**Background**

A rental firm hires out assembly and test cells to factories. It needs a pneumatic slide table: an air-driven linear slide whose flat table carries tooling. Units pass from customer to customer, are re-tooled several times a week, and are often run by people who don't know their settings.

**Goals**

- Travel 75 mm. The outer end position can be set with hand tools over at least 15 mm.
- Rated thrust at 0.5 MPa, before friction: 314 N outward and 236 N inward.
- Carry 6 kg, centred on the table, and move at up to 500 mm/s.
- Hold tooling within 0.05 mm across the direction of travel.
- Run five million cycles between overhauls.
- Let depot fitters take up guide wear and change seals with hand tools.

**Constraints**

- Room: 190 mm long retracted, 260 mm extended, 110 mm wide, 55 mm high. Mass: 2 kg at most.
- Air: filtered, up to 0.7 MPa, through R 1/8 fittings. The table may be held against a stop at full pressure.
- Base plates: four screws in line, 35 mm apart, either M6 from below or M5 from above. Two 5 mm dowels, 70 mm apart, lie 30 mm beside that line.
- Tooling plates: six M5 screws in two rows 46 mm apart, at 60 mm pitch. Two 5 mm dowels, 60 mm apart, lie on the centre line.
- Position switches: round, 4 mm, fitted by the customer.
- Surroundings: indoors, 5 to 50 °C, with oil mist.
- Volume: 4,000 a year.
- The maker is a machining shop for pneumatic components. Tooling must stay small and simple, and a small team of fitters assembles and sets each unit by hand.

**Design reasoning**

### What loads the slide

The 6 kg payload is the mild case. Fully out, the table's centre hangs 38 mm ahead of the middle of its roller rows, so 60 N × 38 mm = 2.3 N m.

The stops are harsher. At 0.7 MPa the table may lean on one with full thrust for hours, and every stroke ends with a blow. I estimate the peak at 1.2 kN, still to be tested.

### Fitting the thrust under 55 mm

314 N at 0.5 MPa needs 628 mm² of piston. The guide and table take 22.5 mm above the body's seat, and that decides the layout.

| Choice | Taken | Rejected | Why it loses |
|---|---|---|---|
| Cylinder | two 20 mm bores | one 28.3 mm bore | with 2.5 mm walls, the stack is 28.3 + 5 + 22.5 = 55.8 mm high |
| | | two 16 mm bores | 402 mm² × 0.5 = 201 N |
| Guide | crossed rollers | the piston rods as guides | 0.05 mm play in a 24 mm bearing becomes 0.19 mm at 90 mm |
| | | bought ball rail | ball size sets its preload, so wear means a new guide |
| Outer stop | bolt beside the table | bolt on the centre line | the 13 mm web between the bores holds the rail screws and mounting threads |

Two 20 mm pistons give 628 mm² × 0.5 = 314 N out. The 10 mm rods leave 471 mm², or 236 N back. The bores lie 33 mm apart.

One 4 mm cross drilling joins both rear chambers to one port, and another joins both front chambers. At 500 mm/s the air moves at 628 × 500 / 12.6 = 25 m/s in it, which is easy at under a tenth of the speed of sound.

### A guide that can be tightened again

A hardened rail on the body has a V groove in each flank. Two hardened guides under the table face it. Ten 4 × 3.8 mm rollers run on each side, every one turned 90° from its neighbour, so each row carries load up and down, and the two together hold the table sideways. Three M4 set screws push one guide inward to remove play.

The rows travel half as far as the table. A 61 mm cage plus 37.5 mm needs 98.5 mm of groove, so the rail is 100 mm long and the guides 110 mm. Every roller stays between rail and guide at both ends of travel.

The side stop costs a moment: 1.2 kN × 51 mm = 61 N m. If half of each row carries it, an end roller sees 61,200 × 27 / 2,970 = 556 N sideways, or 0.79 kN along its 45° line. The groove flanks touch 2.2 mm of its length, so that is about 2,500 MPa, against a usual static limit of 4,000 MPa for hardened steel. A payload that stands above the bolt adds a pitching moment, and the sum leaves out preload and five million repeats, so this margin is still to be worked out for fatigue and tested.

Two dowels 70 mm apart set the rail parallel to the bores. Their play is worth about 0.02 mm either way over the stroke.

### Rods that only push and pull

Rods fixed rigidly to the table would fight the guide over any error in parallelism. Each rod therefore ends in a spool held in a fork of the end plate, with 0.2 mm end play and 0.5 mm play to each side.

The rods and the inner stop act 36 mm below the end plate's top edge, while its two M5 screws sit 6.5 mm below it. In a 1.2 kN blow they share about 1.2 × 36 / 6.5 = 6.6 kN, or more if the plate bears below its edge. Tightened to 4.3 N m, they clamp with about 4.3 / (0.2 × 0.005) = 4.3 kN each. That doesn't yet show that the joint stays shut: its opening and the screws' fatigue must be calculated before release.

### Stopping at both ends

Polyurethane pads take the blows, because they have no oil or moving seal to fail in hired equipment. Inward, a pad in the end plate meets the body. Outward, a block on the table meets the padded M12 × 1.5 bolt, which sets strokes from 54 to 75 mm. Rings on the rods back it up at 75 mm.

I allow 0.16 J a blow, to be tested. With 0.9 kg of moving parts and 6 kg of payload, √(2 × 0.16 / 6.9) = 0.215 m/s. At 500 mm/s only about 0.35 kg may be carried. To meet both, pads alone won't do, for all their freedom from oil: each end needs a hydraulic shock absorber before release, for 0.5 × 6.9 × 0.5² = 0.86 J plus the work of the thrust. Its room has to be worked out, and its oil seal will wear, so its life must be tested against the five million cycles. The model doesn't have these absorbers yet: it still stops on pads alone.

### What each piece is made of

| Pieces | Material | Process and what it asks |
|---|---|---|
| Body, table | aluminium 6063-T6 | extruded, machined, hard anodised; constant sections, with bores and 5 mm pin holes cut 0.03 mm large for the coating |
| End plate, adjuster bracket | aluminium 6061-T6 | milled from flat bar, anodised |
| Stop block | aluminium 6061-T6 | cut from extrusion, counterbored, anodised |
| Rail, guides | tool steel O1 | milled soft, hardened, ground; relief at the groove roots for the wheel |
| Rods, floating bushings | stainless 303 | turned; rods also ground |
| Pistons, rod covers | aluminium 6061-T6 | turned; outer seats and their seal grooves cut in one chucking |
| Seal supports | brass C360 | turned, nickel plated |
| Roller cages, head caps | acetal | moulded |
| Bumpers, adjuster tip | TPU | moulded |
| Roller stoppers | stainless 304 | stamped flat |
| Adjuster bolt | 42CrMo4 | turned, socket broached, nickel plated |

At 4,000 a year, small dies and moulds earn their place where they save machining. Rollers, screws, dowels, retaining rings, nitrile seals and one ring magnet are bought. Stainless wire inserts line the six tooling threads, because repeated re-tooling would wear bare aluminium.

### Air and switches

Both ports are on the adjuster side. Two grooves on the other side take the switches, next to the piston with the magnet. No hose or cable moves with the table.

### Bench order and depot service

1. Build table, guides, rail and rollers as one unit. Set the preload and tighten the guide screws.
2. Press the dowels into the body, set the guide unit on them and screw the rail down from below.
3. Load pistons, covers and seal supports from the front and head caps from the rear. Fit the retaining rings.
4. Screw on the bushings while a spanner holds the rod flats, then lower the end plate's forks over them.
5. Fit stop block and adjuster, set the stroke and test for leaks.

Seals come out without disturbing the guide. To reset preload, the guide unit must come off, because the body covers the guide screws.

### Check against the brief

| Target | Verdict |
|---|---|
| 75 mm travel, 15 mm of setting | met: 75 mm and 21 mm |
| 314 N out, 236 N back, before friction | met: 628 and 471 mm² at 0.5 MPa |
| 6 kg and 500 mm/s | missed together: 215 mm/s at 6 kg |
| 0.05 mm across travel | to be tested |
| Five million cycles | to be tested |
| Hand-tool service | met, on a bench |
| 190 / 260 mm long | met without the absorbers: 168.5 mm with the adjuster backed off, 236 mm extended |
| 110 × 55 mm | met likewise: 99 mm over the lock nut, 50 mm high |
| 2 kg | met likewise: 1.75 kg, which leaves 0.25 kg for them |
| Screws, dowels, fittings, switches | met: base M6 with 5.1 mm through holes at 35 mm, dowels 70 mm apart and 30 mm aside; table M5 at 46 × 60 mm, dowels 60 mm apart; 1/8 ports; 4.3 mm switch grooves |
| 0.7 MPa, held at a stop | to be tested at the pads |
| 5 to 50 °C, oil mist | to be tested; nitrile and TPU suit it |
| 4,000 a year, simple tools, hand assembly | tools met: three extrusion dies, five small moulds, one stamping die; fitting time to be tested |

Weak spots still open:

- The adjuster pad carries 440 N / 44 mm² = 10 MPa when held at 0.7 MPa, so it is a wear part. If it can't last five million cycles, a metal stop must take the held load.
- Part of that pad strikes a 1.25 mm wall beside a screw recess in the stop block. The recess must move clear, or the wall be proved by a fatigue sum.
- The guide has no wipers, and its blackened steel needs an oil film. Wipers and an oiling interval have to be settled.

Another must never go unguarded: the gaps at end plate and stop block close with full thrust and can crush fingers, and re-tooling brings hands there. The slide may therefore run only in a cell that has a guard that vents both ports when opened, and a valve that lets the air back slowly, because emptied cylinders would let the table shoot into its stop. Its instructions must make both a condition of use, and the rental firm must be asked whether its cells have them; its answer isn't in yet.

design.py (build123d, millimetres) builds the pieces and their assembly, and ends with product, the parts list, where each made piece names the folder of its shop programs. Part 1 of 2:

FILE: design.py
"""Twin-bore pneumatic slide table: 20 mm bores, 75 mm stroke, crossed-roller guide, stroke adjuster at the extension end.

x runs from the body's front face to its rear, y from the rail's centre toward the ports, z up from the base.
"""
import math

from build123d import *


# Ratings and travel
RATED_MPA, MOST_MPA, SPEED, PAYLOAD_KG = 0.5, 0.7, 500, 6
IMPACT_J = 0.16  # most energy on a urethane stop; it limits the speed under load
STROKE = 75
OUT = 66  # where the adjuster stops the table as it is set
END_GAP = 2.5  # end plate to body, retracted

# Plays, holes and threads
RUNNING_PLAY, LOOSE_PLAY, MOULDED_PLAY, EXTRUDED_PLAY = 0.05, 0.1, 0.2, 0.3
COAT_ROOM = 0.03  # hard anodising closes a hole by 0.025
LEAD_IN, END_CHAMFER = 0.3, 0.5
DRILL_POINT = 140
PITCH = {3: 0.5, 4: 0.7, 5: 0.8, 6: 1.0}
CLEARANCE = {3: 3.4, 5: 5.5, 6: 6.6}
CAP_HEAD = {5: (8.5, 4), 6: (10, 5)}  # ISO 4762 and DIN 6912: head diameter, key
LOW_HEAD = {5: 3.5, 6: 4}  # DIN 6912: head height; without the key's pilot hole
BUTTON_D, BUTTON_H, BUTTON_RIM, BUTTON_TOP_D, BUTTON_R = 5.7, 1.65, 0.3, 2.6, 3.2  # ISO 7380 M3
SMALL_KEY = 2  # of ISO 7380 M3 and ISO 4026 M4
PIN_D, PIN_DEPTH = 5, 5  # for ISO 2338 dowels, H9 once anodised

# Body
BODY_L = 145.5
PORT_SIDE, SWITCH_SIDE = 38, -34.5
BODY_H, LEDGE_Z, SEAT_Z = 29, 28, 27.5
SEAT_Y, RIB_Y, RIDGE_Y, LEDGE_Y = 12.5, 15.5, 28, 32
VALLEY_Y, VALLEY_Z = 23.5, 22
RIDGE_R, VALLEY_R, CHANNEL_R, CORNER_R = 2.5, 1.5, 1, 0.4
CHANNEL_Y, CHANNEL_Z = (7, 26), 8
BORE_D, BORE_Y, BORE_Z, BARREL_D = 20, 16.5, 13.5, 25
SWITCH_RECESS_W, SWITCH_RECESS, SWITCH_FOOT = 13, 2, 4
SWITCH_D, SWITCH_MOUTH, SWITCH_PITCH, SWITCH_Y = 4.3, 3.4, 6.4, -30.3  # for round 4 mm cylinder switches
MOUTH_D = 21
RING_GROOVE_D, RING_GROOVE_W, RING_T, RING_DEPTH = 22, 1.1, 1, 2.5  # DIN 472 21 x 1
RING_BORE, RING_OFFSET, RING_GAP = 18.2, 0.5, 6
RING_LUG_AT, RING_LUG_D, RING_EYE_D = 8.5, 3.6, 2
SEAL_LEAD_ANGLE = 30
MOUNT_X, MOUNT_PITCH, MOUNT_COUNT = 21.5, 35, 4
MOUNT_THREAD, MOUNT_DRILL = 6, 5.1
MOUNT_DEPTH = 12
BASE_PIN_Y, BASE_SLOT_L = 30, 6
REAR_THREAD, REAR_DEPTH, REAR_DRILLED, REAR_PITCH = 6, 10, 13, 15
PORT_XS = (27, 136)
PORT_D, PORT_PITCH, PORT_DRILL, PORT_DEPTH, PORT_DRILLED = 9.728, 0.907, 8.8, 8.8, 10.2  # ISO 7 Rc 1/8, tapped parallel
PASSAGE_D, PASSAGE_OFFSET = 4, 1.5

# Table
TABLE_L, TABLE_W, TABLE_TOP = 147, 76, 50
LAND_Y, LAND_H = (15, 30.5), 0.5
EDGE_CHAMFER = 2.5
SKIRT_Z, CEILING_Z = 29.5, 41
CEILING_RELIEF, PRELOAD_GAP = 0.5, 0.5
WORK_X, WORK_PITCH, WORK_COUNT, WORK_Y, WORK_THREAD = 14, 60, 3, 23, 5
INSERT_D, INSERT_L, INSERT_SUNK = 6, 7.5, 0.7
INSERT_LEADS = (0.1, 0.5, 0.5)
ACCESS_D, ACCESS_LEAD = 11, 0.4
TABLE_SLOT_L = 7
GUIDE_SCREW_X, GUIDE_SCREW_PITCH, GUIDE_SCREW_COUNT, GUIDE_SCREW_Y = 48, 37.5, 3, 21
GUIDE_SCREW, PRELOAD_SCREW = 5, 4
GUIDE_SCREW_L, PRELOAD_SCREW_L = 16, 10

# End plate
PLATE_T, PLATE_FOOT = 13, 5
POCKET_W, POCKET_DEPTH, FORK_W = 20, 5.5, 13
PLATE_SCREW, PLATE_SCREW_L, PLATE_SCREW_Y, PLATE_SCREW_Z = 5, 14, 31.5, 43
PLATE_HEAD_D, PLATE_HEAD_DEPTH, PLATE_TAPPED, PLATE_DRILLED = 9.5, 7.5, 10, 12.5
PLATE_RELIEF_D, PLATE_RELIEF = 7, 1.5
TOOL_THREAD, TOOL_Y, TOOL_ZS = 6, 15, (30, 42)

# Crossed-roller guide
RAIL_W, RAIL_H, RAIL_HOLE_D = 23, 12.5, 10
RAIL_X, RAIL_L = 2.5, 100
RAIL_SCREW_XS, RAIL_SCREW, RAIL_HEAD_D = (7, 44, 79.5), 6, 11
RAIL_SCREW_L, RAIL_HEAD_DEPTH = 30, 7
DOWEL_D, DOWEL_L, DOWEL_CHAMFER = 4, 8, 0.4  # ISO 2338 m6
DOWEL_XS, DOWEL_Y, DOWEL_DEPTH = (14, 84), 6, 4.5
DOWEL_PLAY, DOWEL_FIT_DEPTH, DOWEL_SLOT_L = 0.02, 4, 5  # in the rail
BAR_CHAMFER = 0.4
RACE_Z = 35
RACE_GAP, RACE_LEAD, RELIEF_W, RELIEF_DEPTH = 1.5, 0.7, 1, 0.3
ROLLER_D, ROLLER_L, ROLLER_CHAMFER, ROLLER_PITCH, ROLLER_COUNT = 4, 3.8, 0.2, 6, 10
CAGE_L, CAGE_H, CAGE_T, SPACER_W, SPACER_H = 61, 9, 1.1, 4, 5.1
WINDOW_W, WINDOW_H, CRADLE_CHAMFER = 3.8, 5.4, 0.3
GUIDE_X, GUIDE_L, GUIDE_W = 33, 110, 14.8
GUIDE_HEAD_D, GUIDE_HEAD_DEPTH, GUIDE_HEAD_R = 9.5, LOW_HEAD[GUIDE_SCREW], 0.5
STOPPER_W, STOPPER_H, STOPPER_T, STOPPER_R = 22.5, 10, 2.5, 1.5
STOPPER_SCREW, STOPPER_SCREW_L, STOPPER_SCREW_Y, STOPPER_TAPPED, STOPPER_DRILLED = 3, 6, 6, 4.5, 6

# Rods and pistons
ROD_D = 10
ROD_FLATS, ROD_FLATS_L = 8, 6.5
ROD_TAPPED, ROD_DRILLED = 16, 18.5
TAIL_THREAD, TAIL_L, TAIL_RELIEF_D, TAIL_RELIEF_W, TAIL_CHAMFER = 6, 10, 4.6, 2, 0.7
PISTON_L, PISTON_PILOT, PISTON_TAPPED, PISTON_DRILLED = 20, 2, 13.5, 16.5
MAGNET_D, MAGNET_BORE, MAGNET_T, MAGNET_SEAT_L = 19, 14, 4, 4.2
PISTON_GROOVE_AT, PISTON_GROOVE_D, PISTON_GROOVE_W = 8, 14, 2.5
PISTON_SEAL_FOOT, PISTON_SEAL_CROWN, PISTON_SEAL_H = 2.3, 1.4, 3.4
ROD_BUMPER_D, ROD_BUMPER_BORE, ROD_BUMPER_T = 16, 9.7, 2

# Rod covers and head caps
SUPPORT_T, SUPPORT_SPIGOT, SUPPORT_BORE = 2, 1, 10.3
COVER_L, COVER_FLANGE, COVER_SEAT_L, COVER_NOSE_D, COVER_GROOVE_AT = 28.5, 2, 19.5, 17, 15
ROD_SEAL_D, ROD_SEAL_L, ROD_SEAL_ROOM, ROD_SEAL_FLARE, ROD_SEAL_LIP = 14, 2.8, 3.2, 0.25, 0.6
ORING_BORE, ORING_CORD, ORING_GROOVE_D, ORING_GROOVE_W = 17.5, 1.5, 17.6, 2
CAP_L, CAP_FLANGE, CAP_GROOVE_AT, CAP_HOLLOW_D, CAP_HOLLOW = 5, 1.2, 3, 13, 2.5

# Floating bushings
BUSHING_D, BUSHING_HEAD = 16, 3.5
BUSHING_L, BUSHING_NECK_D, BUSHING_PILOT, BUSHING_PLAY = 13, 12, 2, 0.2
BUSHING_SCREW, BUSHING_SCREW_L, BUSHING_SCREW_HEAD_D, BUSHING_SCREW_DEPTH = 5, 20, 9, 5

# Stroke adjuster and bumpers
BRACKET_X, BRACKET_T, BRACKET_W, BRACKET_SEAT = 3.5, 13, 23.5, 1.5
BRACKET_FOOT, BRACKET_TOP, BRACKET_STEP_Z, BRACKET_STEP, BRACKET_STEP_R = 0.3, 44.5, 27, 2.5, 3.5
BRACKET_SCREW_PITCH = 14
BRACKET_HEAD_DEPTH, BRACKET_TAPPED, BRACKET_DRILLED = 10.5, 8.5, 10.1
BLOCK_X, BLOCK_L, BLOCK_W, BLOCK_H, BLOCK_SEAT = 96, 25, 20, 13.5, 1
BLOCK_SCREW_PITCH = 12
BLOCK_HEAD_DEPTH = 5
BLOCK_GROOVE_AT, BLOCK_GROOVE = 2, 0.5
SIDE_SCREW, SIDE_HEAD_D = 6, 10.5
BRACKET_SCREW_L, BLOCK_SCREW_L = 20, 22
BOLT_Y, BOLT_Z, BOLT_D, BOLT_PITCH, BOLT_L, BOLT_CHAMFER = 51, 34, 12, 1.5, 38.5, 1
BOLT_KEY, BOLT_SOCKET, BOLT_PILOT_D, BOLT_PILOT = 6, 6, 6.1, 8
NUT_FLATS, NUT_T, NUT_ANGLE = 17, 4.5, 50
PAD_D, TIP_H = 8.5, 3
STEM_D, STEM_L, BEAD_D, BEAD_W = 6.2, 4, 6.8, 1.5

# Sizes that follow
SIDES = (-1, 1)
DECK_Z = TABLE_TOP - LAND_H
HONED_D, PIN_HOLE_D, DOWEL_FIT_D = BORE_D + COAT_ROOM, PIN_D + COAT_ROOM, DOWEL_D + DOWEL_PLAY
RACE_Y = (RAIL_W + RACE_GAP) / 2
RACE_REACH = ROLLER_D / math.sqrt(2)  # roller centre to the apex of a V groove
GUIDE_Y = RAIL_W / 2 + RACE_GAP
GUIDE_H = CEILING_Z - SKIRT_Z
WALL_Y = GUIDE_Y + GUIDE_W
SIDE_SCREW_Z = SKIRT_Z + BLOCK_H / 2
BRACKET_Y = PORT_SIDE - BRACKET_SEAT
BLOCK_Y = TABLE_W / 2 - BLOCK_SEAT
SEAL_LEAD = LEAD_IN / math.tan(math.radians(SEAL_LEAD_ANGLE))
FLATS_RAMP = (ROD_D - ROD_FLATS) / 2 / math.tan(math.radians(SEAL_LEAD_ANGLE))
MAGNET_AT = PISTON_L - MAGNET_SEAT_L
SUPPORT_L = SUPPORT_T + SUPPORT_SPIGOT
COVER_X = RING_DEPTH + SUPPORT_T
FRONT_MOUTH, REAR_MOUTH = COVER_X + COVER_FLANGE + LOOSE_PLAY, RING_DEPTH + CAP_FLANGE + LOOSE_PLAY
NECK_L = PLATE_T - POCKET_DEPTH + BUSHING_PLAY
BEAD_GROOVE_D, BEAD_GROOVE_DEPTH = BEAD_D + MOULDED_PLAY, STEM_L - MOULDED_PLAY
BRACKET_SEAT_W, BLOCK_SEAT_W = BRACKET_T + LOOSE_PLAY, BLOCK_L + EXTRUDED_PLAY
TABLE_X = -END_GAP - OUT
BUSHING_X = TABLE_X - NECK_L - BUSHING_HEAD
ROD_X = BUSHING_X + BUSHING_L - BUSHING_PILOT
PISTON_X = COVER_X + COVER_L + ROD_BUMPER_T + STROKE - OUT
ROD_L = PISTON_X + PISTON_PILOT - ROD_X
CAGE_X = RAIL_X + RAIL_L / 2 + (STROKE / 2 - OUT) / 2
BOLT_X = TABLE_X + BLOCK_X - TIP_H - BOLT_L
MOUNT_XS = [MOUNT_X + k * MOUNT_PITCH for k in range(MOUNT_COUNT)]
PASSAGE_XS = [PORT_XS[0] + PASSAGE_OFFSET, PORT_XS[1]]
WORK_XS = [WORK_X + k * WORK_PITCH for k in range(WORK_COUNT)]
GUIDE_SCREW_XS = [GUIDE_SCREW_X + k * GUIDE_SCREW_PITCH for k in range(GUIDE_SCREW_COUNT)]
BRACKET_SCREW_ZS = [BORE_Z + s * BRACKET_SCREW_PITCH / 2 for s in SIDES]
BLOCK_SCREW_XS = [(BLOCK_L + s * BLOCK_SCREW_PITCH) / 2 for s in SIDES]
REAR_ZS = [BORE_Z + s * REAR_PITCH / 2 for s in SIDES]
RAIL_HOLE_XS = [x - RAIL_X for x in MOUNT_XS if x < RAIL_X + RAIL_L]

UP, DOWN, FRONT, REAR, NEAR, FAR = (0, 0, 1), (0, 0, -1), (-1, 0, 0), (1, 0, 0), (0, -1, 0), (0, 1, 0)


# Hole shapes: rows of (diameter, depth) from the mouth inward

def tap_drill(d):
    return d - PITCH[d]


def point_length(d):
    return d / 2 / math.tan(math.radians(DRILL_POINT / 2))


def through(d, length, lead=LEAD_IN):
    return [(d + 2 * lead, 0), (d, lead), (d, length)]


def blind(d, depth):
    return [*through(d, depth), (0, depth + point_length(d))]


def tapped(d, depth, drilled):
    drill = tap_drill(d)
    return [*through(d, depth), (drill, depth), (drill, drilled), (0, drilled + point_length(drill))]


def counterbored(screw, length, head_d, head_depth):
    return [*through(head_d, head_depth), (CLEARANCE[screw], head_depth), (CLEARANCE[screw], length)]


def bore_mouth(depth):
    """Seat of a rod cover or head cap, with the ring groove and a lead-in for the seals."""
    rim = RING_DEPTH - RING_GROOVE_W
    return [*through(MOUTH_D, rim), (RING_GROOVE_D, rim), (RING_GROOVE_D, RING_DEPTH), (MOUTH_D, RING_DEPTH),
            (MOUTH_D, depth), (HONED_D + 2 * LEAD_IN, depth), (HONED_D, depth + SEAL_LEAD)]


def race_mouth():
    """A cone that leads the rollers into the end of a V groove."""
    r = ROLLER_D / 2 + RACE_LEAD
    return [(2 * r, 0), (0, r)]


def stem_seat():
    """Takes the stem of a urethane pad, with a groove near its floor for the bead."""
    lip = BEAD_GROOVE_DEPTH - BEAD_W
    return [*through(STEM_D, lip), (BEAD_GROOVE_D, lip), (BEAD_GROOVE_D, BEAD_GROOVE_DEPTH), (STEM_D, BEAD_GROOVE_DEPTH), (STEM_D, STEM_L)]


def half_section(rows):
    """The closed outline of a round piece from rows of (diameter, z)."""
    with BuildSketch(Plane.XZ) as section:
        with BuildLine():
            Polyline([(d / 2, z) for d, z in rows], close=True)
        make_face()
    return section.sketch


def solid_section(rows):
    """The same, closed along the axis."""
    return half_section([(0, rows[0][1]), *rows] + ([(0, rows[-1][1])] if rows[-1][0] else []))


def groove(at, width, root_d):
    """Cuts a square groove round the piece being built."""
    start, end = at - width / 2, at + width / 2
    revolve(half_section([(root_d, start), (2 * root_d, start), (2 * root_d, end), (root_d, end)]), Axis.Z, mode=Mode.SUBTRACT)


def hole_cutter(rows):
    with BuildPart() as cutter:
        revolve(solid_section([(d, -depth) for d, depth in rows]), Axis.Z)
    return cutter.part


def holes(rows, facing, mouths):
    """Cuts one hole shape into the piece being built, at each mouth on a face that looks toward facing."""
    cutter = hole_cutter(rows)
    with Locations([Plane(origin=mouth, z_dir=facing) for mouth in mouths]):
        add(cutter, mode=Mode.SUBTRACT)


def corners(sketch, *places):
    return [sketch.vertices().sort_by_distance((*place, 0))[0] for place in places]


def pin_slot(length, width, depth, facing, mouth):
    """A dowel slot along x, with its lead-in."""
    with BuildPart() as cutter:
        face = Plane(origin=mouth, x_dir=REAR, z_dir=facing).reverse()
        with BuildSketch(face):
            SlotOverall(length, width)
        extrude(amount=depth)
        with BuildSketch(face):
            SlotOverall(length + 2 * LEAD_IN, width + 2 * LEAD_IN)
        extrude(amount=LEAD_IN, taper=45)
    return cutter.part


# Sections

def body_section(stock=0, bore_d=HONED_D):
    """The body's extrusion in (y, z); stock is left on the base and the rail seat."""
    inner, outer = CHANNEL_Y
    channel = [(inner, -stock), (inner, CHANNEL_Z), (outer, CHANNEL_Z), (outer, -stock)]
    top = [(LEDGE_Y, LEDGE_Z), (LEDGE_Y, BODY_H), (RIDGE_Y, BODY_H), (VALLEY_Y, VALLEY_Z), (RIB_Y, VALLEY_Z),
           (RIB_Y, BODY_H), (SEAT_Y, BODY_H), (SEAT_Y, SEAT_Z + stock)]
    recess_y, half = SWITCH_SIDE + SWITCH_RECESS, SWITCH_RECESS_W / 2
    recess = [(SWITCH_SIDE, BORE_Z + half + SWITCH_RECESS), (recess_y, BORE_Z + half),
              (recess_y, BORE_Z - half), (SWITCH_SIDE, SWITCH_FOOT)]
    switch_zs = [BORE_Z + s * SWITCH_PITCH / 2 for s in SIDES]
    with BuildSketch() as section:
        Polygon((SWITCH_SIDE, -stock), *[(-y, z) for y, z in reversed(channel)], *channel, (PORT_SIDE, -stock),
                (PORT_SIDE, LEDGE_Z), *top, *[(-y, z) for y, z in reversed(top)], (SWITCH_SIDE, LEDGE_Z), *recess, align=None)
        with Locations([(s * BORE_Y, BORE_Z) for s in SIDES]):
            Circle(BARREL_D / 2)
            Circle(bore_d / 2, mode=Mode.SUBTRACT)
        with Locations([(SWITCH_Y, z) for z in switch_zs]):
            Circle(SWITCH_D / 2, mode=Mode.SUBTRACT)
            Rectangle(SWITCH_D, SWITCH_MOUTH, align=(Align.MAX, Align.CENTER), mode=Mode.SUBTRACT)
        for s in SIDES:
            fillet(corners(section, (s * RIDGE_Y, BODY_H)), RIDGE_R)
            fillet(corners(section, (s * VALLEY_Y, VALLEY_Z)), VALLEY_R)
            fillet(corners(section, (s * inner, CHANNEL_Z), (s * outer, CHANNEL_Z)), CHANNEL_R)
            fillet(corners(section, (s * LEDGE_Y, BODY_H), (s * RIB_Y, BODY_H), (s * SEAT_Y, BODY_H),
                           (s * RIB_Y, BORE_Z + BARREL_D / 2), *[(recess_y, z + s * SWITCH_MOUTH / 2) for z in switch_zs]), CORNER_R)
        fillet(corners(section, (PORT_SIDE, LEDGE_Z), (SWITCH_SIDE, LEDGE_Z)), CORNER_R)
        fillet(corners(section, *recess), VALLEY_R)
    return section.sketch


def table_section(stock=0):
    """The table's extrusion in (y, z); stock is left on the lands and the guide seats."""
    inner, outer = LAND_Y
    edge = TABLE_W / 2

    def half(wall):
        return [(SEAT_Y, CEILING_Z + CEILING_RELIEF), (SEAT_Y, CEILING_Z - stock), (wall - stock, CEILING_Z - stock),
                (wall - stock, SKIRT_Z), (edge, SKIRT_Z), (edge, DECK_Z - EDGE_CHAMFER), (edge - EDGE_CHAMFER, DECK_Z),
                (outer, DECK_Z), (outer, TABLE_TOP + stock), (inner, TABLE_TOP + stock), (inner, DECK_Z)]

    with BuildSketch() as section:
        Polygon(*half(WALL_Y), *[(-y, z) for y, z in reversed(half(WALL_Y + PRELOAD_GAP))], align=None)
        fillet(corners(section, (-edge, SKIRT_Z), (edge, SKIRT_Z)), CORNER_R)
    return section.sketch


def block_section():
    """The stop block's extrusion in (x, z); a fine groove marks its rear edge."""
    at = BLOCK_L - BLOCK_GROOVE_AT
    with BuildSketch() as section:
        RectangleRounded(BLOCK_L, BLOCK_H, CORNER_R, align=(Align.MIN, Align.MIN))
        with Locations((at, BLOCK_H)):
            RegularPolygon(BLOCK_GROOVE, 4, mode=Mode.SUBTRACT)
    return section.sketch


def raceways(*centres):
    """The room of each roller row in (y, z): two facing V grooves, relieved at their roots for the grinding wheel."""
    with BuildSketch(Plane.YZ) as section:
        with Locations(*centres):
            RegularPolygon(RACE_REACH, 4)
            Rectangle(2 * (RACE_REACH + RELIEF_DEPTH), RELIEF_W)
    return section.sketch


# Turned outlines: rows of (diameter, z) from front to rear

def rod_outline():
    d, end = ROD_D - RUNNING_PLAY, ROD_L + TAIL_L
    return [(d - 2 * END_CHAMFER, 0), (d, 2 * END_CHAMFER), (d, ROD_L - LEAD_IN), (d - 2 * LEAD_IN, ROD_L),
            (TAIL_THREAD, ROD_L), (TAIL_THREAD, end - TAIL_CHAMFER), (TAIL_THREAD - 2 * TAIL_CHAMFER, end)]


def piston_outline():
    d, seat = BORE_D - LOOSE_PLAY, MAGNET_BORE - MOULDED_PLAY
    return [(d - 2 * LEAD_IN, 0), (d, SEAL_LEAD), (d, MAGNET_AT - SEAL_LEAD), (d - 2 * LEAD_IN, MAGNET_AT),
            (seat, MAGNET_AT), (seat, PISTON_L - LEAD_IN), (seat - 2 * LEAD_IN, PISTON_L)]


def cover_outline():
    d, flange = BORE_D - LOOSE_PLAY, MOUTH_D - LOOSE_PLAY
    return [(flange, 0), (flange, COVER_FLANGE), (d, COVER_FLANGE), (d, COVER_SEAT_L - SEAL_LEAD), (d - 2 * LEAD_IN, COVER_SEAT_L),
            (COVER_NOSE_D, COVER_SEAT_L), (COVER_NOSE_D, COVER_L - LEAD_IN), (COVER_NOSE_D - 2 * LEAD_IN, COVER_L)]


def support_outline():
    d, spigot = MOUTH_D - LOOSE_PLAY, ROD_SEAL_D - LOOSE_PLAY
    return [(d, 0), (d, SUPPORT_T - LEAD_IN), (d - 2 * LEAD_IN, SUPPORT_T), (spigot, SUPPORT_T),
            (spigot, SUPPORT_L - LEAD_IN), (spigot - 2 * LEAD_IN, SUPPORT_L)]


# Made pieces

def make_body():
    with BuildPart() as body:
        extrude(Plane.YZ * body_section(), BODY_L, dir=REAR)
        holes(bore_mouth(FRONT_MOUTH), FRONT, [(0, s * BORE_Y, BORE_Z) for s in SIDES])
        holes(bore_mouth(REAR_MOUTH), REAR, [(BODY_L, s * BORE_Y, BORE_Z) for s in SIDES])
        # Mounting: by the base threads, by M5 bolts through them from above, or by the rear threads
        holes(through(MOUNT_DRILL, SEAT_Z), UP, [(x, 0, SEAT_Z) for x in MOUNT_XS])
        holes(through(MOUNT_THREAD, MOUNT_DEPTH), DOWN, [(x, 0, 0) for x in MOUNT_XS])
        holes(tapped(REAR_THREAD, REAR_DEPTH, REAR_DRILLED), REAR, [(BODY_L, 0, z) for z in REAR_ZS])
        holes(through(PIN_HOLE_D, PIN_DEPTH), DOWN, [(MOUNT_XS[0], BASE_PIN_Y, 0)])
        add(pin_slot(BASE_SLOT_L, PIN_HOLE_D, PIN_DEPTH, DOWN, (MOUNT_XS[2], BASE_PIN_Y, 0)), mode=Mode.SUBTRACT)
        holes(counterbored(RAIL_SCREW, SEAT_Z, RAIL_HEAD_D, RAIL_HEAD_DEPTH), DOWN, [(x, 0, 0) for x in RAIL_SCREW_XS])
        # Once anodised, these holes grip the rail's dowels 0.03 tight
        holes(through(DOWEL_D, DOWEL_DEPTH), UP, [(x, DOWEL_Y, SEAT_Z) for x in DOWEL_XS])
        # Each flat-floored port feeds both bores through one cross drilling; the front one is set back, clear of the mounting thread
        ports = [(x, PORT_SIDE, BORE_Z) for x in PORT_XS]
        holes(through(PORT_DRILL, PORT_DRILLED), FAR, ports)
        holes(through(PORT_D, PORT_DEPTH), FAR, ports)
        holes(through(PASSAGE_D, PORT_SIDE + BORE_Y), FAR, [(x, PORT_SIDE, BORE_Z) for x in PASSAGE_XS])
        # Seat of the adjuster bracket; its front flank takes the blow
        with Locations((BRACKET_X, BRACKET_Y, 0)):
            Box(BRACKET_SEAT_W, BRACKET_SEAT, BODY_H, align=Align.MIN, mode=Mode.SUBTRACT)
        holes(tapped(SIDE_SCREW, BRACKET_TAPPED, BRACKET_DRILLED), FAR, [(BRACKET_X + BRACKET_T / 2, BRACKET_Y, z) for z in BRACKET_SCREW_ZS])
    return body.part


def make_table():
    top_t = TABLE_TOP - CEILING_Z
    with BuildPart() as table:
        extrude(Plane.YZ * table_section(), TABLE_L, dir=REAR)
        for x, lead in zip(WORK_XS, INSERT_LEADS):
            holes(through(INSERT_D, top_t, lead), UP, [(x, s * WORK_Y, TABLE_TOP) for s in SIDES])
        holes(through(ACCESS_D, top_t, ACCESS_LEAD), UP, [(x + END_GAP, 0, DECK_Z) for x in MOUNT_XS])
        holes(through(PIN_HOLE_D, PIN_DEPTH), UP, [(WORK_XS[0], 0, DECK_Z)])
        add(pin_slot(TABLE_SLOT_L, PIN_HOLE_D, PIN_DEPTH, UP, (WORK_XS[1], 0, DECK_Z)), mode=Mode.SUBTRACT)
        holes(through(GUIDE_SCREW, top_t, 2 * LEAD_IN), UP, [(x, s * GUIDE_SCREW_Y, TABLE_TOP) for x in GUIDE_SCREW_XS for s in SIDES])
        holes(through(PRELOAD_SCREW, TABLE_W / 2 - WALL_Y, ACCESS_LEAD), NEAR, [(x, -TABLE_W / 2, SIDE_SCREW_Z) for x in GUIDE_SCREW_XS])
        holes(tapped(PLATE_SCREW, PLATE_TAPPED, PLATE_DRILLED), FRONT, [(0, s * PLATE_SCREW_Y, PLATE_SCREW_Z) for s in SIDES])
        # Seat of the stop block; its rear flank takes the blow
        with Locations((BLOCK_X + BLOCK_L, BLOCK_Y, 0)):
            Box(BLOCK_SEAT_W, BLOCK_SEAT, TABLE_TOP, align=(Align.MAX, Align.MIN, Align.MIN), mode=Mode.SUBTRACT)
        holes(through(SIDE_SCREW, BLOCK_Y - WALL_Y), FAR, [(BLOCK_X + x, BLOCK_Y, SIDE_SCREW_Z) for x in BLOCK_SCREW_XS])
    return table.part


def make_end_plate():
    with BuildPart() as plate:
        with BuildSketch(Plane.YZ) as outline:
            with Locations((0, PLATE_FOOT)):
                Rectangle(TABLE_W, DECK_Z - PLATE_FOOT, align=(Align.CENTER, Align.MIN))
            chamfer(outline.vertices().group_by(Axis.Y)[-1], EDGE_CHAMFER)
        extrude(amount=PLATE_T)
        # Stepped forks that drop over the floating bushings
        for width, depth in ((POCKET_W, POCKET_DEPTH), (FORK_W, PLATE_T)):
            with BuildSketch(Plane.YZ):
                with Locations([(s * BORE_Y, 0) for s in SIDES]):
                    SlotCenterToCenter(2 * BORE_Z, width, rotation=90)
            extrude(amount=depth, mode=Mode.SUBTRACT)
        foot = plate.edges().filter_by(Axis.X).group_by(Axis.Z)[0]
        chamfer(foot.filter_by(lambda edge: edge.bounding_box().min.X > POCKET_DEPTH / 2), 2 * LEAD_IN)
        holes(counterbored(PLATE_SCREW, PLATE_T, PLATE_HEAD_D, PLATE_HEAD_DEPTH), FRONT, [(0, s * PLATE_SCREW_Y, PLATE_SCREW_Z) for s in SIDES])
        holes(through(TOOL_THREAD, PLATE_T), FRONT, [(0, s * TOOL_Y, z) for s in SIDES for z in TOOL_ZS])
        holes(stem_seat(), REAR, [(PLATE_T, 0, BORE_Z)])
        # Room for the heads of the stopper screws as the bumper gives
        holes(through(PLATE_RELIEF_D, PLATE_RELIEF), REAR, [(PLATE_T, s * STOPPER_SCREW_Y, RACE_Z) for s in SIDES])
    return plate.part


def make_rail():
    """A hole and a slot in its seat go over the body's dowels, which set it parallel to the bores."""
    race = RACE_Z - SEAT_Z
    dowel_hole, dowel_slot = [(x - RAIL_X, DOWEL_Y, 0) for x in DOWEL_XS]
    with BuildPart() as rail:
        Box(RAIL_L, RAIL_W, RAIL_H, align=(Align.MIN, Align.CENTER, Align.MIN))
        chamfer(rail.edges().filter_by(Axis.X), BAR_CHAMFER)
        extrude(raceways((-RACE_Y, race), (RACE_Y, race)), RAIL_L, dir=REAR, mode=Mode.SUBTRACT)
        holes(through(RAIL_HOLE_D, RAIL_H), UP, [(x, 0, RAIL_H) for x in RAIL_HOLE_XS])
        for z, facing in ((0, DOWN), (RAIL_H, UP)):
            holes(through(RAIL_SCREW, RAIL_H), facing, [(x - RAIL_X, 0, z) for x in RAIL_SCREW_XS])
        holes(through(DOWEL_FIT_D, DOWEL_FIT_DEPTH), DOWN, [dowel_hole])
        add(pin_slot(DOWEL_SLOT_L, DOWEL_FIT_D, DOWEL_FIT_DEPTH, DOWN, dowel_slot), mode=Mode.SUBTRACT)
        holes(race_mouth(), REAR, [(RAIL_L, s * RACE_Y, race) for s in SIDES])
        for x, facing in ((0, FRONT), (RAIL_L, REAR)):
            holes(tapped(STOPPER_SCREW, STOPPER_TAPPED, STOPPER_DRILLED), facing, [(x, s * STOPPER_SCREW_Y, race) for s in SIDES])
    return rail.part


def make_fixed_guide():
    """Low screw heads keep the counterbores below the raceway's hardened skin."""
    race = (-RACE_GAP / 2, RACE_Z - SKIRT_Z)
    with BuildPart() as guide:
        Box(GUIDE_L, GUIDE_W, GUIDE_H, align=Align.MIN)
        chamfer(guide.edges().filter_by(Axis.X), BAR_CHAMFER)
        extrude(raceways(race), GUIDE_L, dir=REAR, mode=Mode.SUBTRACT)
        holes(race_mouth(), REAR, [(GUIDE_L, *race)])
        holes(counterbored(GUIDE_SCREW, GUIDE_H, GUIDE_HEAD_D, GUIDE_HEAD_DEPTH), DOWN,
              [(x - GUIDE_X, GUIDE_SCREW_Y - GUIDE_Y, 0) for x in GUIDE_SCREW_XS])
        floors = guide.faces().filter_by(Plane.XY).filter_by(lambda face: math.isclose(face.center().Z, GUIDE_HEAD_DEPTH))
        fillet([floor.outer_wire().edge() for floor in floors], GUIDE_HEAD_R)
    return guide.part


def make_adjusting_guide():
    fixed = make_fixed_guide()
    with BuildPart() as guide:
        mirror(fixed, about=Plane.XZ)
    return guide.part


def make_roller_cage():
    """Each roller snaps through a window narrower than itself into a cradle, which keeps it captive at its tilt.

    The spacers between the windows ride in the V grooves.
    """
    with BuildPart() as cradle:
        Cylinder((ROLLER_D + MOULDED_PLAY) / 2, ROLLER_L + MOULDED_PLAY)
        chamfer(cradle.edges().filter_by(GeomType.CIRCLE), CRADLE_CHAMFER)
    with BuildPart() as cage:
        with BuildSketch(Plane.YZ):
            RegularPolygon(SPACER_H / 2, 4)
            Rectangle(SPACER_W, CAGE_H, mode=Mode.INTERSECT)
            Rectangle(CAGE_T, CAGE_H)
        extrude(amount=CAGE_L / 2, both=True)
        with GridLocations(ROLLER_PITCH, 0, ROLLER_COUNT, 1):
            Box(WINDOW_W, 2 * SPACER_W, WINDOW_H, mode=Mode.SUBTRACT)
        with Locations(crossed_row()):
            add(cradle.part, mode=Mode.SUBTRACT)
    return cage.part


def make_roller_stopper():
    with BuildPart() as stopper:
        with BuildSketch():
            RectangleRounded(STOPPER_H, STOPPER_W, STOPPER_R)
            with Locations([(0, s * STOPPER_SCREW_Y) for s in SIDES]):
                Circle(CLEARANCE[STOPPER_SCREW] / 2, mode=Mode.SUBTRACT)
        extrude(amount=STOPPER_T)
    return stopper.part


def make_rod():
    """Its spanner flats run out in ramps, which lift the rod seal's lip as the cover goes on."""
    with BuildPart() as rod:
        revolve(solid_section(rod_outline()), Axis.Z)
        groove(ROD_L + TAIL_RELIEF_W / 2, TAIL_RELIEF_W, TAIL_RELIEF_D)
        with BuildSketch(Plane.YZ):
            Polygon((ROD_FLATS / 2, 0), (ROD_D / 2, 0), (ROD_D / 2, ROD_FLATS_L + FLATS_RAMP), (ROD_FLATS / 2, ROD_FLATS_L), align=None)
            mirror(about=Plane.YZ)
        extrude(amount=ROD_D / 2, both=True, mode=Mode.SUBTRACT)
        holes(tapped(BUSHING_SCREW, ROD_TAPPED, ROD_DRILLED), DOWN, [(0, 0, 0)])
    return rod.part


def make_piston():
    """Its full front face backs the bumper; the magnet sits at the rear, which never strikes.

    Its thread is blind, so no air passes along the rod's tail.
    """
    with BuildPart() as piston:
        revolve(solid_section(piston_outline()), Axis.Z)
        groove(PISTON_GROOVE_AT, PISTON_GROOVE_W, PISTON_GROOVE_D)
        holes(through(ROD_D, PISTON_PILOT), DOWN, [(0, 0, 0)])
        holes(tapped(TAIL_THREAD, PISTON_TAPPED - PISTON_PILOT, PISTON_DRILLED - PISTON_PILOT), DOWN, [(0, 0, PISTON_PILOT)])
    return piston.part


def make_rod_cover():
    """The slim nose leaves the front air passage open."""
    with BuildPart() as cover:
        revolve(solid_section(cover_outline()), Axis.Z)
        chamfer(cover.edges().sort_by(Axis.Z)[0], LEAD_IN)
        groove(COVER_GROOVE_AT, ORING_GROOVE_W, ORING_GROOVE_D)
        holes(through(ROD_D, COVER_L), UP, [(0, 0, COVER_L)])
        holes(through(ROD_SEAL_D, SUPPORT_SPIGOT + ROD_SEAL_ROOM), DOWN, [(0, 0, 0)])
    return cover.part


def make_seal_support():
    with BuildPart() as support:
        revolve(solid_section(support_outline()), Axis.Z)
        holes(through(SUPPORT_BORE, SUPPORT_L), UP, [(0, 0, SUPPORT_L)])
    return support.part


def make_head_cap():
    d, flange = BORE_D - MOULDED_PLAY, MOUTH_D - MOULDED_PLAY
    with BuildPart() as cap:
        revolve(half_section([
            (0, CAP_HOLLOW), (CAP_HOLLOW_D - CAP_HOLLOW / 2, CAP_HOLLOW), (CAP_HOLLOW_D, 0), (flange, 0), (flange, CAP_FLANGE),
            (d, CAP_FLANGE), (d, CAP_L - LEAD_IN), (d - 2 * LEAD_IN, CAP_L), (0, CAP_L)]), Axis.Z)
        fillet(cap.edges().filter_by(GeomType.CIRCLE).sort_by(SortBy.RADIUS)[0], CAP_HOLLOW / 2)
        groove(CAP_GROOVE_AT, ORING_GROOVE_W, ORING_GROOVE_D)
        fillet(cap.edges(Select.LAST).filter_by(GeomType.CIRCLE).group_by(SortBy.RADIUS)[0], LEAD_IN)
    return cap.part


def make_floating_bushing():
    """A spool with play in the end plate's fork, so that the rod only pushes and pulls."""
    with BuildPart() as bushing:
        Cylinder(BUSHING_D / 2, BUSHING_L, align=(Align.CENTER, Align.CENTER, Align.MIN))
        chamfer(bushing.edges().filter_by(GeomType.CIRCLE), END_CHAMFER)
        groove(BUSHING_HEAD + NECK_L / 2, NECK_L, BUSHING_NECK_D)
        holes(counterbored(BUSHING_SCREW, BUSHING_L, BUSHING_SCREW_HEAD_D, BUSHING_SCREW_DEPTH), DOWN, [(0, 0, 0)])
        holes(through(ROD_D, BUSHING_PILOT), UP, [(0, 0, BUSHING_L)])
    return bushing.part


def make_rod_bumper():
    with BuildPart() as bumper:
        with BuildSketch():
            Circle(ROD_BUMPER_D / 2)
            Circle(ROD_BUMPER_BORE / 2, mode=Mode.SUBTRACT)
        extrude(amount=ROD_BUMPER_T)
    return bumper.part


def stem_pad(height):
    """A urethane pad on z = 0. Its stem bears on the floor of its seat, where a bead snaps in."""
    with BuildPart() as pad:
        Cylinder(PAD_D / 2, height, align=(Align.CENTER, Align.CENTER, Align.MIN))
        Cylinder(STEM_D / 2, STEM_L, align=(Align.CENTER, Align.CENTER, Align.MAX))
        with Locations((0, 0, BEAD_W / 2 - STEM_L)):
            Cylinder(BEAD_D / 2, BEAD_W)
        fillet(pad.edges().sort_by(Axis.Z)[-1], END_CHAMFER)
        chamfer(pad.edges().sort_by(Axis.Z)[0], END_CHAMFER)
    return pad.part


def make_end_bumper():
    return stem_pad(END_GAP)


def make_adjuster_tip():
    return stem_pad(TIP_H)


def make_adjuster_bracket():
    """Its upper part is set back to clear the table."""
    with BuildPart() as bracket:
        with BuildSketch(Plane.YZ):
            with Locations((0, BRACKET_FOOT)):
                Rectangle(BRACKET_W, BRACKET_TOP - BRACKET_FOOT, align=(Align.MIN, Align.MIN))
            with Locations((BRACKET_STEP, BRACKET_STEP_Z)):
                RectangleRounded(BRACKET_W, BRACKET_TOP, BRACKET_STEP_R, align=(Align.MAX, Align.MIN), mode=Mode.SUBTRACT)
        extrude(amount=BRACKET_T)
        holes(counterbored(SIDE_SCREW, BRACKET_W, SIDE_HEAD_D, BRACKET_HEAD_DEPTH), FAR, [(BRACKET_T / 2, BRACKET_W, z) for z in BRACKET_SCREW_ZS])
        for x, facing in ((0, FRONT), (BRACKET_T, REAR)):
            holes(through(BOLT_D, BRACKET_T), facing, [(x, BOLT_Y - BRACKET_Y, BOLT_Z)])
    return bracket.part


def make_stop_block():
    """Low screw heads end the counterbores short of the adjuster's axis, so that solid metal backs the middle of the blow."""
    with BuildPart() as block:
        extrude(Plane.XZ * block_section(), BLOCK_W, dir=FAR)
        holes(counterbored(SIDE_SCREW, BLOCK_W, SIDE_HEAD_D, BLOCK_HEAD_DEPTH), FAR, [(x, BLOCK_W, BLOCK_H / 2) for x in BLOCK_SCREW_XS])
    return block.part


def make_adjuster_bolt():
    with BuildPart() as bolt:
        Cylinder(BOLT_D / 2, BOLT_L, align=(Align.CENTER, Align.CENTER, Align.MIN))
        chamfer(bolt.edges().filter_by(GeomType.CIRCLE), BOLT_CHAMFER)
        holes(blind(BOLT_PILOT_D, BOLT_PILOT), DOWN, [(0, 0, 0)])
        extrude(hexagon(BOLT_KEY, 0), BOLT_SOCKET, mode=Mode.SUBTRACT)
        holes(stem_seat(), UP, [(0, 0, BOLT_L)])
    return bolt.part


# Bought pieces

def hexagon(flats, z):
    with BuildSketch(Plane.XY.offset(z)) as section:
        RegularPolygon(flats / 2, 6, major_radius=False)
    return section.sketch


def make_cap_screw(d, length, low=False):
    """Its socket has a countersunk mouth, and thread rolling leaves its end dished."""
    head, key = CAP_HEAD[d]
    height, edge = LOW_HEAD[d] if low else d, d / 10
    mouth = key / math.cos(math.radians(30)) + LOOSE_PLAY
    with BuildPart() as screw:
        revolve(half_section([(0, edge - length), (d - 4 * edge, -length), (d - 2 * edge, -length), (d, edge - length), (d, 0), (head, 0),
                              (head, height - edge), (head - 2 * edge, height), (0, height)]), Axis.Z)
        extrude(hexagon(key, height), -0.55 * height, mode=Mode.SUBTRACT)
        holes([(mouth, 0), (0, mouth / 3)], UP, [(0, 0, height)])
    return screw.part


def make_rail_dowel():
    with BuildPart() as dowel:
        Cylinder(DOWEL_D / 2, DOWEL_L, align=(Align.CENTER, Align.CENTER, Align.MIN))
        chamfer(dowel.edges().filter_by(GeomType.CIRCLE), DOWEL_CHAMFER)
    return dowel.part


def make_preload_screw():
    with BuildPart() as screw:
        Cylinder(PRELOAD_SCREW / 2, PRELOAD_SCREW_L, align=(Align.CENTER, Align.CENTER, Align.MAX))
        chamfer(screw.edges().sort_by(Axis.Z)[0], END_CHAMFER)
        extrude(hexagon(SMALL_KEY, 0), -SMALL_KEY, mode=Mode.SUBTRACT)
    return screw.part


def make_stopper_screw():
    with BuildPart() as screw:
        with BuildSketch(Plane.XZ):
            with BuildLine():
                side = Polyline((BUTTON_TOP_D / 2, BUTTON_H), (0, BUTTON_H), (0, -STOPPER_SCREW_L), (STOPPER_SCREW / 2, -STOPPER_SCREW_L),
                                (STOPPER_SCREW / 2, 0), (BUTTON_D / 2, 0), (BUTTON_D / 2, BUTTON_RIM))
                RadiusArc(side @ 0, side @ 1, BUTTON_R)
            make_face()
        revolve(axis=Axis.Z)
        extrude(hexagon(SMALL_KEY, BUTTON_H), -SMALL_KEY / 2, mode=Mode.SUBTRACT)
    return screw.part


def make_lock_nut():
    across = NUT_FLATS / math.cos(math.radians(30)) + LOOSE_PLAY
    with BuildPart() as nut:
        revolve(half_section([(BOLT_D, 0), (NUT_FLATS - LOOSE_PLAY, 0), (across, END_CHAMFER), (across, NUT_T - END_CHAMFER),
                              (NUT_FLATS - LOOSE_PLAY, NUT_T), (BOLT_D, NUT_T)]), Axis.Z)
        extrude(hexagon(NUT_FLATS, 0), NUT_T, mode=Mode.INTERSECT)
    return nut.part


def plain_ring(outer, inner, length):
    with BuildPart() as ring:
        revolve(half_section([(inner, 0), (outer, 0), (outer, length), (inner, length)]), Axis.Z)
    return ring.part


def make_thread_insert():
    return plain_ring(INSERT_D, WORK_THREAD, INSERT_L)


def make_magnet():
    return plain_ring(MAGNET_D, MAGNET_BORE, MAGNET_T)


def make_roller():
    with BuildPart() as roller:
        Cylinder(ROLLER_D / 2, ROLLER_L)
        chamfer(roller.edges().filter_by(GeomType.CIRCLE), ROLLER_CHAMFER)
    return roller.part


def make_retaining_ring():
    """DIN 472, as it sits in its groove: widest opposite the gap, with a lug for the pliers at each end."""
    lugs = [(-RING_LUG_AT, s * RING_GAP / 2) for s in SIDES]
    with BuildPart() as ring:
        with BuildSketch():
            Circle(RING_GROOVE_D / 2)
            with Locations((-RING_OFFSET, 0)):
                Circle(RING_BORE / 2, mode=Mode.SUBTRACT)
            Rectangle(RING_GROOVE_D, RING_GAP, align=(Align.MAX, Align.CENTER), mode=Mode.SUBTRACT)
            with Locations(lugs):
                Circle(RING_LUG_D / 2)
                Circle(RING_EYE_D / 2, mode=Mode.SUBTRACT)
        extrude(amount=RING_T)
    return ring.part


def make_o_ring():
    with BuildPart() as ring:
        Torus((ORING_BORE + ORING_CORD) / 2, ORING_CORD / 2)
    return ring.part


def make_piston_seal():
    """A wide foot and a narrow round crown, drawn free: the bore squeezes it."""
    root = PISTON_GROOVE_D / 2
    with BuildPart() as seal:
        with BuildSketch(Plane.XZ):
            with Locations((root + PISTON_SEAL_H / 2, 0)):
                SlotOverall(PISTON_SEAL_H, PISTON_SEAL_CROWN)
            with Locations((root, 0)):
                Rectangle(PISTON_SEAL_H / 4, PISTON_SEAL_FOOT, align=(Align.MIN, Align.CENTER))
        revolve(axis=Axis.Z)
    return seal.part


def make_rod_seal():
    """A U-cup, open toward +z, drawn free: rod and cover squeeze its lips."""
    inner, outer, lip = ROD_D - 2 * ROD_SEAL_FLARE, ROD_SEAL_D + 2 * ROD_SEAL_FLARE, 2 * ROD_SEAL_LIP
    with BuildPart() as seal:
        revolve(half_section([
            (ROD_D, 0), (ROD_SEAL_D, 0), (ROD_SEAL_D, ROD_SEAL_L / 2), (outer, ROD_SEAL_L), (outer - lip, ROD_SEAL_L),
            ((ROD_D + ROD_SEAL_D) / 2, ROD_SEAL_L / 2), (inner + lip, ROD_SEAL_L), (inner, ROD_SEAL_L), (ROD_D, ROD_SEAL_L / 2)]), Axis.Z)
    return seal.part


# Placing

def along_x(x, y, z, turn=0):
    """Lays a round piece with its z axis toward the rear."""
    return Location((x, y, z), (0, 90, turn))


def pointing(way, x, y, z):
    return Location(Plane(origin=(x, y, z), z_dir=way))


def in_bores(x):
    return [along_x(x, s * BORE_Y, BORE_Z) for s in SIDES]


def crossed_row():
    """The rollers' places in their cage, each turned 90 degrees from its neighbour."""
    return [Location(((k - (ROLLER_COUNT - 1) / 2) * ROLLER_PITCH, 0, 0), (45 * (-1) ** k, 0, 0)) for k in range(ROLLER_COUNT)]


def copies(name, first, last=None):
    return [f"{name}-{k}" for k in (range(first, last + 1) if last else range(1, first + 1))]


def thread(male, d, pitch, start, end):
    return {"male": male, "d": d, "pitch": pitch, "from": start, "to": end}

if __name__ == "__main__":
    roller, cage, stopper, stopper_screw = make_roller(), make_roller_cage(), make_roller_stopper(), make_stopper_screw()
    rod, piston, piston_seal, rod_bumper = make_rod(), make_piston(), make_piston_seal(), make_rod_bumper()
    cover, support, rod_seal, cap = make_rod_cover(), make_seal_support(), make_rod_seal(), make_head_cap()
    o_ring, ring, bushing = make_o_ring(), make_retaining_ring(), make_floating_bushing()
    insert, preload_screw, dowel = make_thread_insert(), make_preload_screw(), make_rail_dowel()
    rail_screw, guide_screw = make_cap_screw(RAIL_SCREW, RAIL_SCREW_L), make_cap_screw(GUIDE_SCREW, GUIDE_SCREW_L, low=True)
    plate_screw, bushing_screw = make_cap_screw(PLATE_SCREW, PLATE_SCREW_L), make_cap_screw(BUSHING_SCREW, BUSHING_SCREW_L)
    bracket_screw, block_screw = make_cap_screw(SIDE_SCREW, BRACKET_SCREW_L), make_cap_screw(SIDE_SCREW, BLOCK_SCREW_L, low=True)

    cap_x = BODY_L - RING_DEPTH
    stopper_faces = ((FRONT, RAIL_X - STOPPER_T), (REAR, RAIL_X + RAIL_L + STOPPER_T))
    cage_places = [Location((CAGE_X, s * RACE_Y, RACE_Z)) for s in SIDES]
    roller_places = [row * place for row in cage_places for place in crossed_row()]

    assembly = Compound(children=[
        Location() * make_body(),  # Body-1
        Location((RAIL_X, 0, SEAT_Z)) * make_rail(),  # Rail-1
        *[Location((x, DOWEL_Y, SEAT_Z - DOWEL_DEPTH)) * dowel for x in DOWEL_XS],  # Rail dowel
        *[pointing(DOWN, x, 0, RAIL_HEAD_DEPTH) * rail_screw for x in RAIL_SCREW_XS],  # Rail screw
        *[along_x(x, 0, RACE_Z) * stopper for x in (RAIL_X - STOPPER_T, RAIL_X + RAIL_L)],  # Roller stopper
        *[pointing(way, x, s * STOPPER_SCREW_Y, RACE_Z) * stopper_screw for way, x in stopper_faces for s in SIDES],  # Stopper screw
        *[place * cage for place in cage_places],  # Roller cage
        *[place * roller for place in roller_places],  # Roller
        Location((TABLE_X, 0, 0)) * make_table(),  # Table-1
        *[pointing(DOWN, TABLE_X + x, s * WORK_Y, TABLE_TOP - INSERT_SUNK) * insert for x in WORK_XS for s in SIDES],  # Thread insert
        Location((TABLE_X + GUIDE_X, GUIDE_Y, SKIRT_Z)) * make_fixed_guide(),  # Fixed guide-1
        Location((TABLE_X + GUIDE_X, -GUIDE_Y, SKIRT_Z)) * make_adjusting_guide(),  # Adjusting guide-1
        *[pointing(DOWN, TABLE_X + x, s * GUIDE_SCREW_Y, SKIRT_Z + GUIDE_HEAD_DEPTH) * guide_screw for s in SIDES for x in GUIDE_SCREW_XS],  # Guide screw
        *[pointing(NEAR, TABLE_X + x, -WALL_Y - PRELOAD_SCREW_L, SIDE_SCREW_Z) * preload_screw for x in GUIDE_SCREW_XS],  # Preload screw
        Location((TABLE_X - PLATE_T, 0, 0)) * make_end_plate(),  # End plate-1
        *[pointing(FRONT, TABLE_X - PLATE_T + PLATE_HEAD_DEPTH, s * PLATE_SCREW_Y, PLATE_SCREW_Z) * plate_screw for s in SIDES],  # End plate screw
        along_x(TABLE_X, 0, BORE_Z) * make_end_bumper(),  # End bumper-1
        *[place * bushing for place in in_bores(BUSHING_X)],  # Floating bushing
        *[pointing(FRONT, BUSHING_X + BUSHING_SCREW_DEPTH, s * BORE_Y, BORE_Z) * bushing_screw for s in SIDES],  # Bushing screw
        *[place * rod for place in in_bores(ROD_X)],  # Rod
        *[place * piston for place in in_bores(PISTON_X)],  # Piston
        *[place * piston_seal for place in in_bores(PISTON_X + PISTON_GROOVE_AT)],  # Piston seal
        along_x(PISTON_X + MAGNET_AT, -BORE_Y, BORE_Z) * make_magnet(),  # Magnet-1
        *[place * rod_bumper for place in in_bores(PISTON_X - ROD_BUMPER_T)],  # Rod bumper
        *[place * cover for place in in_bores(COVER_X)],  # Rod cover
        *[place * rod_seal for place in in_bores(COVER_X + SUPPORT_SPIGOT)],  # Rod seal
        *[place * support for place in in_bores(RING_DEPTH)],  # Seal support
        *[pointing(FRONT, cap_x, s * BORE_Y, BORE_Z) * cap for s in SIDES],  # Head cap
        *[place * o_ring for place in in_bores(COVER_X + COVER_GROOVE_AT) + in_bores(cap_x - CAP_GROOVE_AT)],  # O-ring
        *[place * ring for place in in_bores(RING_DEPTH - RING_T) + in_bores(cap_x)],  # Retaining ring
        Location((TABLE_X + BLOCK_X, BLOCK_Y, SKIRT_Z)) * make_stop_block(),  # Stop block-1
        *[pointing(FAR, TABLE_X + BLOCK_X + x, BLOCK_Y + BLOCK_W - BLOCK_HEAD_DEPTH, SIDE_SCREW_Z) * block_screw for x in BLOCK_SCREW_XS],  # Block screw
        Location((BRACKET_X, BRACKET_Y, 0)) * make_adjuster_bracket(),  # Adjuster bracket-1
        *[pointing(FAR, BRACKET_X + BRACKET_T / 2, BRACKET_Y + BRACKET_W - BRACKET_HEAD_DEPTH, z) * bracket_screw for z in BRACKET_SCREW_ZS],  # Bracket screw
        along_x(BOLT_X, BOLT_Y, BOLT_Z) * make_adjuster_bolt(),  # Adjuster bolt-1
        along_x(BOLT_X + BOLT_L, BOLT_Y, BOLT_Z) * make_adjuster_tip(),  # Adjuster tip-1
        along_x(BRACKET_X - NUT_T, BOLT_Y, BOLT_Z, NUT_ANGLE) * make_lock_nut(),  # Lock nut-1
    ])

    def made(name, material, finish, **more):
        return {name: {"folder": name.lower().replace(" ", "_"), "material": material, "finish": finish, **more}}

    def low_head_screw(d, length, grams):
        return {"bought": f"low head socket cap screw DIN 6912 M{d}x{length}", "material": "steel", "finish": "zinc steel", "grams": grams,
                "threads": [thread(True, d, PITCH[d], (0, 0, 0), (0, 0, -length))]}

    def put(names, way, travel):
        return {"put": [names] if isinstance(names, str) else names, "from": way, "travel": travel}

    def roller_row(k):
        rollers = copies("Roller", (k - 1) * ROLLER_COUNT + 1, k * ROLLER_COUNT)
        return [{"group": f"roller row {k}", "steps": [{"put": [f"Roller cage-{k}"]}, put(rollers, FAR, 10)]},
                put(f"@roller row {k}", REAR, RAIL_L)]

    def cylinder(k):
        magnet = [put("Magnet-1", REAR, 10)] if k == 1 else []
        return [
            {"group": f"piston {k}", "steps": [{"put": [f"Piston-{k}"]}, put(f"Piston seal-{k}", FRONT, 15), *magnet,
                                               put(f"Rod-{k}", FRONT, 20), put(f"Rod bumper-{k}", FRONT, 120)]},
            put(f"@piston {k}", FRONT, 140),
            {"group": f"cover {k}", "steps": [{"put": [f"Rod cover-{k}"]}, put(f"O-ring-{k}", REAR, 20),
                                              put(f"Rod seal-{k}", FRONT, 10)]},
            put(f"@cover {k}", FRONT, 110),
            put(f"Seal support-{k}", FRONT, 80),
            put(f"Retaining ring-{k}", FRONT, 80),
            {"group": f"cap {k}", "steps": [{"put": [f"Head cap-{k}"]}, put(f"O-ring-{k + 2}", FRONT, 10)]},
            put(f"@cap {k}", REAR, 15),
            put(f"Retaining ring-{k + 2}", REAR, 10)]

    retracted, extended = -OUT, STROKE - OUT
    spare_thread = BRACKET_X - NUT_T - BOLT_X - BOLT_CHAMFER
    turned_in, backed_off = -360 * spare_thread / BOLT_PITCH, 360 * extended / BOLT_PITCH
    roller_axes = {k: Axis(place) for k, place in enumerate(roller_places, 1)}
    push_area, pull_area = 2 * math.pi * BORE_D ** 2 / 4, 2 * math.pi * (BORE_D ** 2 - ROD_D ** 2) / 4
    rated_push, most_push, rated_pull = round(RATED_MPA * push_area), round(MOST_MPA * push_area), round(RATED_MPA * pull_area)
    bolt_in_bracket = (BOLT_Y - BRACKET_Y, BOLT_Z)
    chamber_z = BORE_Z + (ROD_D + BORE_D) / 4

    # Supply: air at 0.15 to 0.7 MPa from an outside five-port valve. The rear port extends the table, the front port retracts it.
    # Top speed and full payload don't hold together: outside throttles keep the arriving energy within IMPACT_J,
    # which with the table's own 0.9 kg is 500 mm/s up to 0.35 kg of payload, 330 mm/s at 2 kg and 215 mm/s at 6 kg.
    # The slide is sold without fittings, hoses or switches, so it has no wiring.
    # The gaps at end plate and stop block close with full thrust: the machine that carries the slide has to guard them.
    product = {
        "name": "Pneumatic slide table, 20 mm twin bore, 75 mm stroke",
        "yearly": 4000,
        "pieces": {
            **made("Body", "aluminium 6063-T6", "anodised aluminium"),
            **made("Table", "aluminium 6063-T6", "anodised aluminium"),
            **made("End plate", "aluminium 6061-T6", "anodised aluminium"),
            **made("Rail", "tool steel O1", "blackened steel"),
            **made("Fixed guide", "tool steel O1", "blackened steel"),
            **made("Adjusting guide", "tool steel O1", "blackened steel"),
            **made("Roller cage", "acetal (POM)", "white plastic"),
            **made("Roller stopper", "stainless steel 304", "stainless steel"),
            **made("Rod", "stainless steel 303", "stainless steel",
                   threads=[thread(True, TAIL_THREAD, PITCH[TAIL_THREAD], (0, 0, ROD_L + TAIL_RELIEF_W), (0, 0, ROD_L + TAIL_L))]),
            **made("Piston", "aluminium 6061-T6", "aluminium",
                   threads=[thread(False, TAIL_THREAD, PITCH[TAIL_THREAD], (0, 0, PISTON_PILOT), (0, 0, PISTON_TAPPED))]),
            **made("Rod cover", "aluminium 6061-T6", "anodised aluminium"),
            **made("Seal support", "brass C360", "nickel"),
            **made("Head cap", "acetal (POM)", "black plastic"),
            **made("Floating bushing", "stainless steel 303", "stainless steel"),
            **made("Rod bumper", "TPU", "#a89a62 plastic"),
            **made("End bumper", "TPU", "#a89a62 plastic"),
            **made("Adjuster tip", "TPU", "#a89a62 plastic"),
            **made("Stop block", "aluminium 6061-T6", "anodised aluminium"),
            **made("Adjuster bracket", "aluminium 6061-T6", "anodised aluminium",
                   threads=[thread(False, BOLT_D, BOLT_PITCH, (0, *bolt_in_bracket), (BRACKET_T, *bolt_in_bracket))]),
            **made("Adjuster bolt", "alloy steel 42CrMo4", "nickel",
                   threads=[thread(True, BOLT_D, BOLT_PITCH, (0, 0, 0), (0, 0, BOLT_L))]),
            "Rail screw": {"bought": f"ISO4762 M{RAIL_SCREW}x{RAIL_SCREW_L}", "finish": "zinc steel"},
            "Rail dowel": {"bought": f"ISO2338 {DOWEL_D}x{DOWEL_L}", "finish": "steel"},
            "Guide screw": low_head_screw(GUIDE_SCREW, GUIDE_SCREW_L, grams=3.2),
            "End plate screw": {"bought": f"ISO4762 M{PLATE_SCREW}x{PLATE_SCREW_L}", "finish": "zinc steel"},
            "Bushing screw": {"bought": f"ISO4762 M{BUSHING_SCREW}x{BUSHING_SCREW_L}", "finish": "zinc steel"},
            "Block screw": low_head_screw(SIDE_SCREW, BLOCK_SCREW_L, grams=5.9),
            "Bracket screw": {"bought": f"ISO4762 M{SIDE_SCREW}x{BRACKET_SCREW_L}", "finish": "zinc steel"},
            "Preload screw": {"bought": f"ISO4026 M{PRELOAD_SCREW}x{PRELOAD_SCREW_L}", "finish": "zinc steel"},
            "Stopper screw": {"bought": f"ISO7380 M{STOPPER_SCREW}x{STOPPER_SCREW_L}", "finish": "zinc steel"},
            "O-ring": {"bought": f"ORING {ORING_BORE}x{ORING_CORD}", "material": "rubber NBR"},
            "Lock nut": {"bought": f"thin hexagon nut M{BOLT_D}x{BOLT_PITCH}, {NUT_FLATS} across flats", "material": "steel", "finish": "nickel", "grams": 5,
                         "threads": [thread(False, BOLT_D, BOLT_PITCH, (0, 0, 0), (0, 0, NUT_T))]},
            "Thread insert": {"bought": "wire thread insert DIN 8140 M5 x 7.5", "material": "stainless steel 304", "finish": "stainless steel", "grams": 0.4,
                              "threads": [thread(True, INSERT_D, PITCH[WORK_THREAD], (0, 0, 0), (0, 0, INSERT_L)),
                                          thread(False, WORK_THREAD, PITCH[WORK_THREAD], (0, 0, 0), (0, 0, INSERT_L))]},
            "Roller": {"bought": "cylindrical bearing roller 4 x 3.8", "material": "bearing steel 100Cr6", "finish": "steel", "grams": 0.37},
            "Retaining ring": {"bought": "internal circlip DIN 472 21 x 1", "material": "spring steel", "finish": "blackened steel", "grams": 0.9, "flexible": True},
            "Piston seal": {"bought": "double-acting pneumatic piston seal 20 x 14 x 2.3, NBR", "material": "rubber NBR", "finish": "black rubber", "grams": 0.35},
            "Rod seal": {"bought": "pneumatic U-cup rod seal 10 x 14 x 2.8, NBR", "material": "rubber NBR", "finish": "black rubber", "grams": 0.25},
            "Magnet": {"bought": "bonded ferrite ring magnet 19 x 14 x 4", "material": "ferrite", "finish": "dark grey plastic", "grams": 1.9},
        },
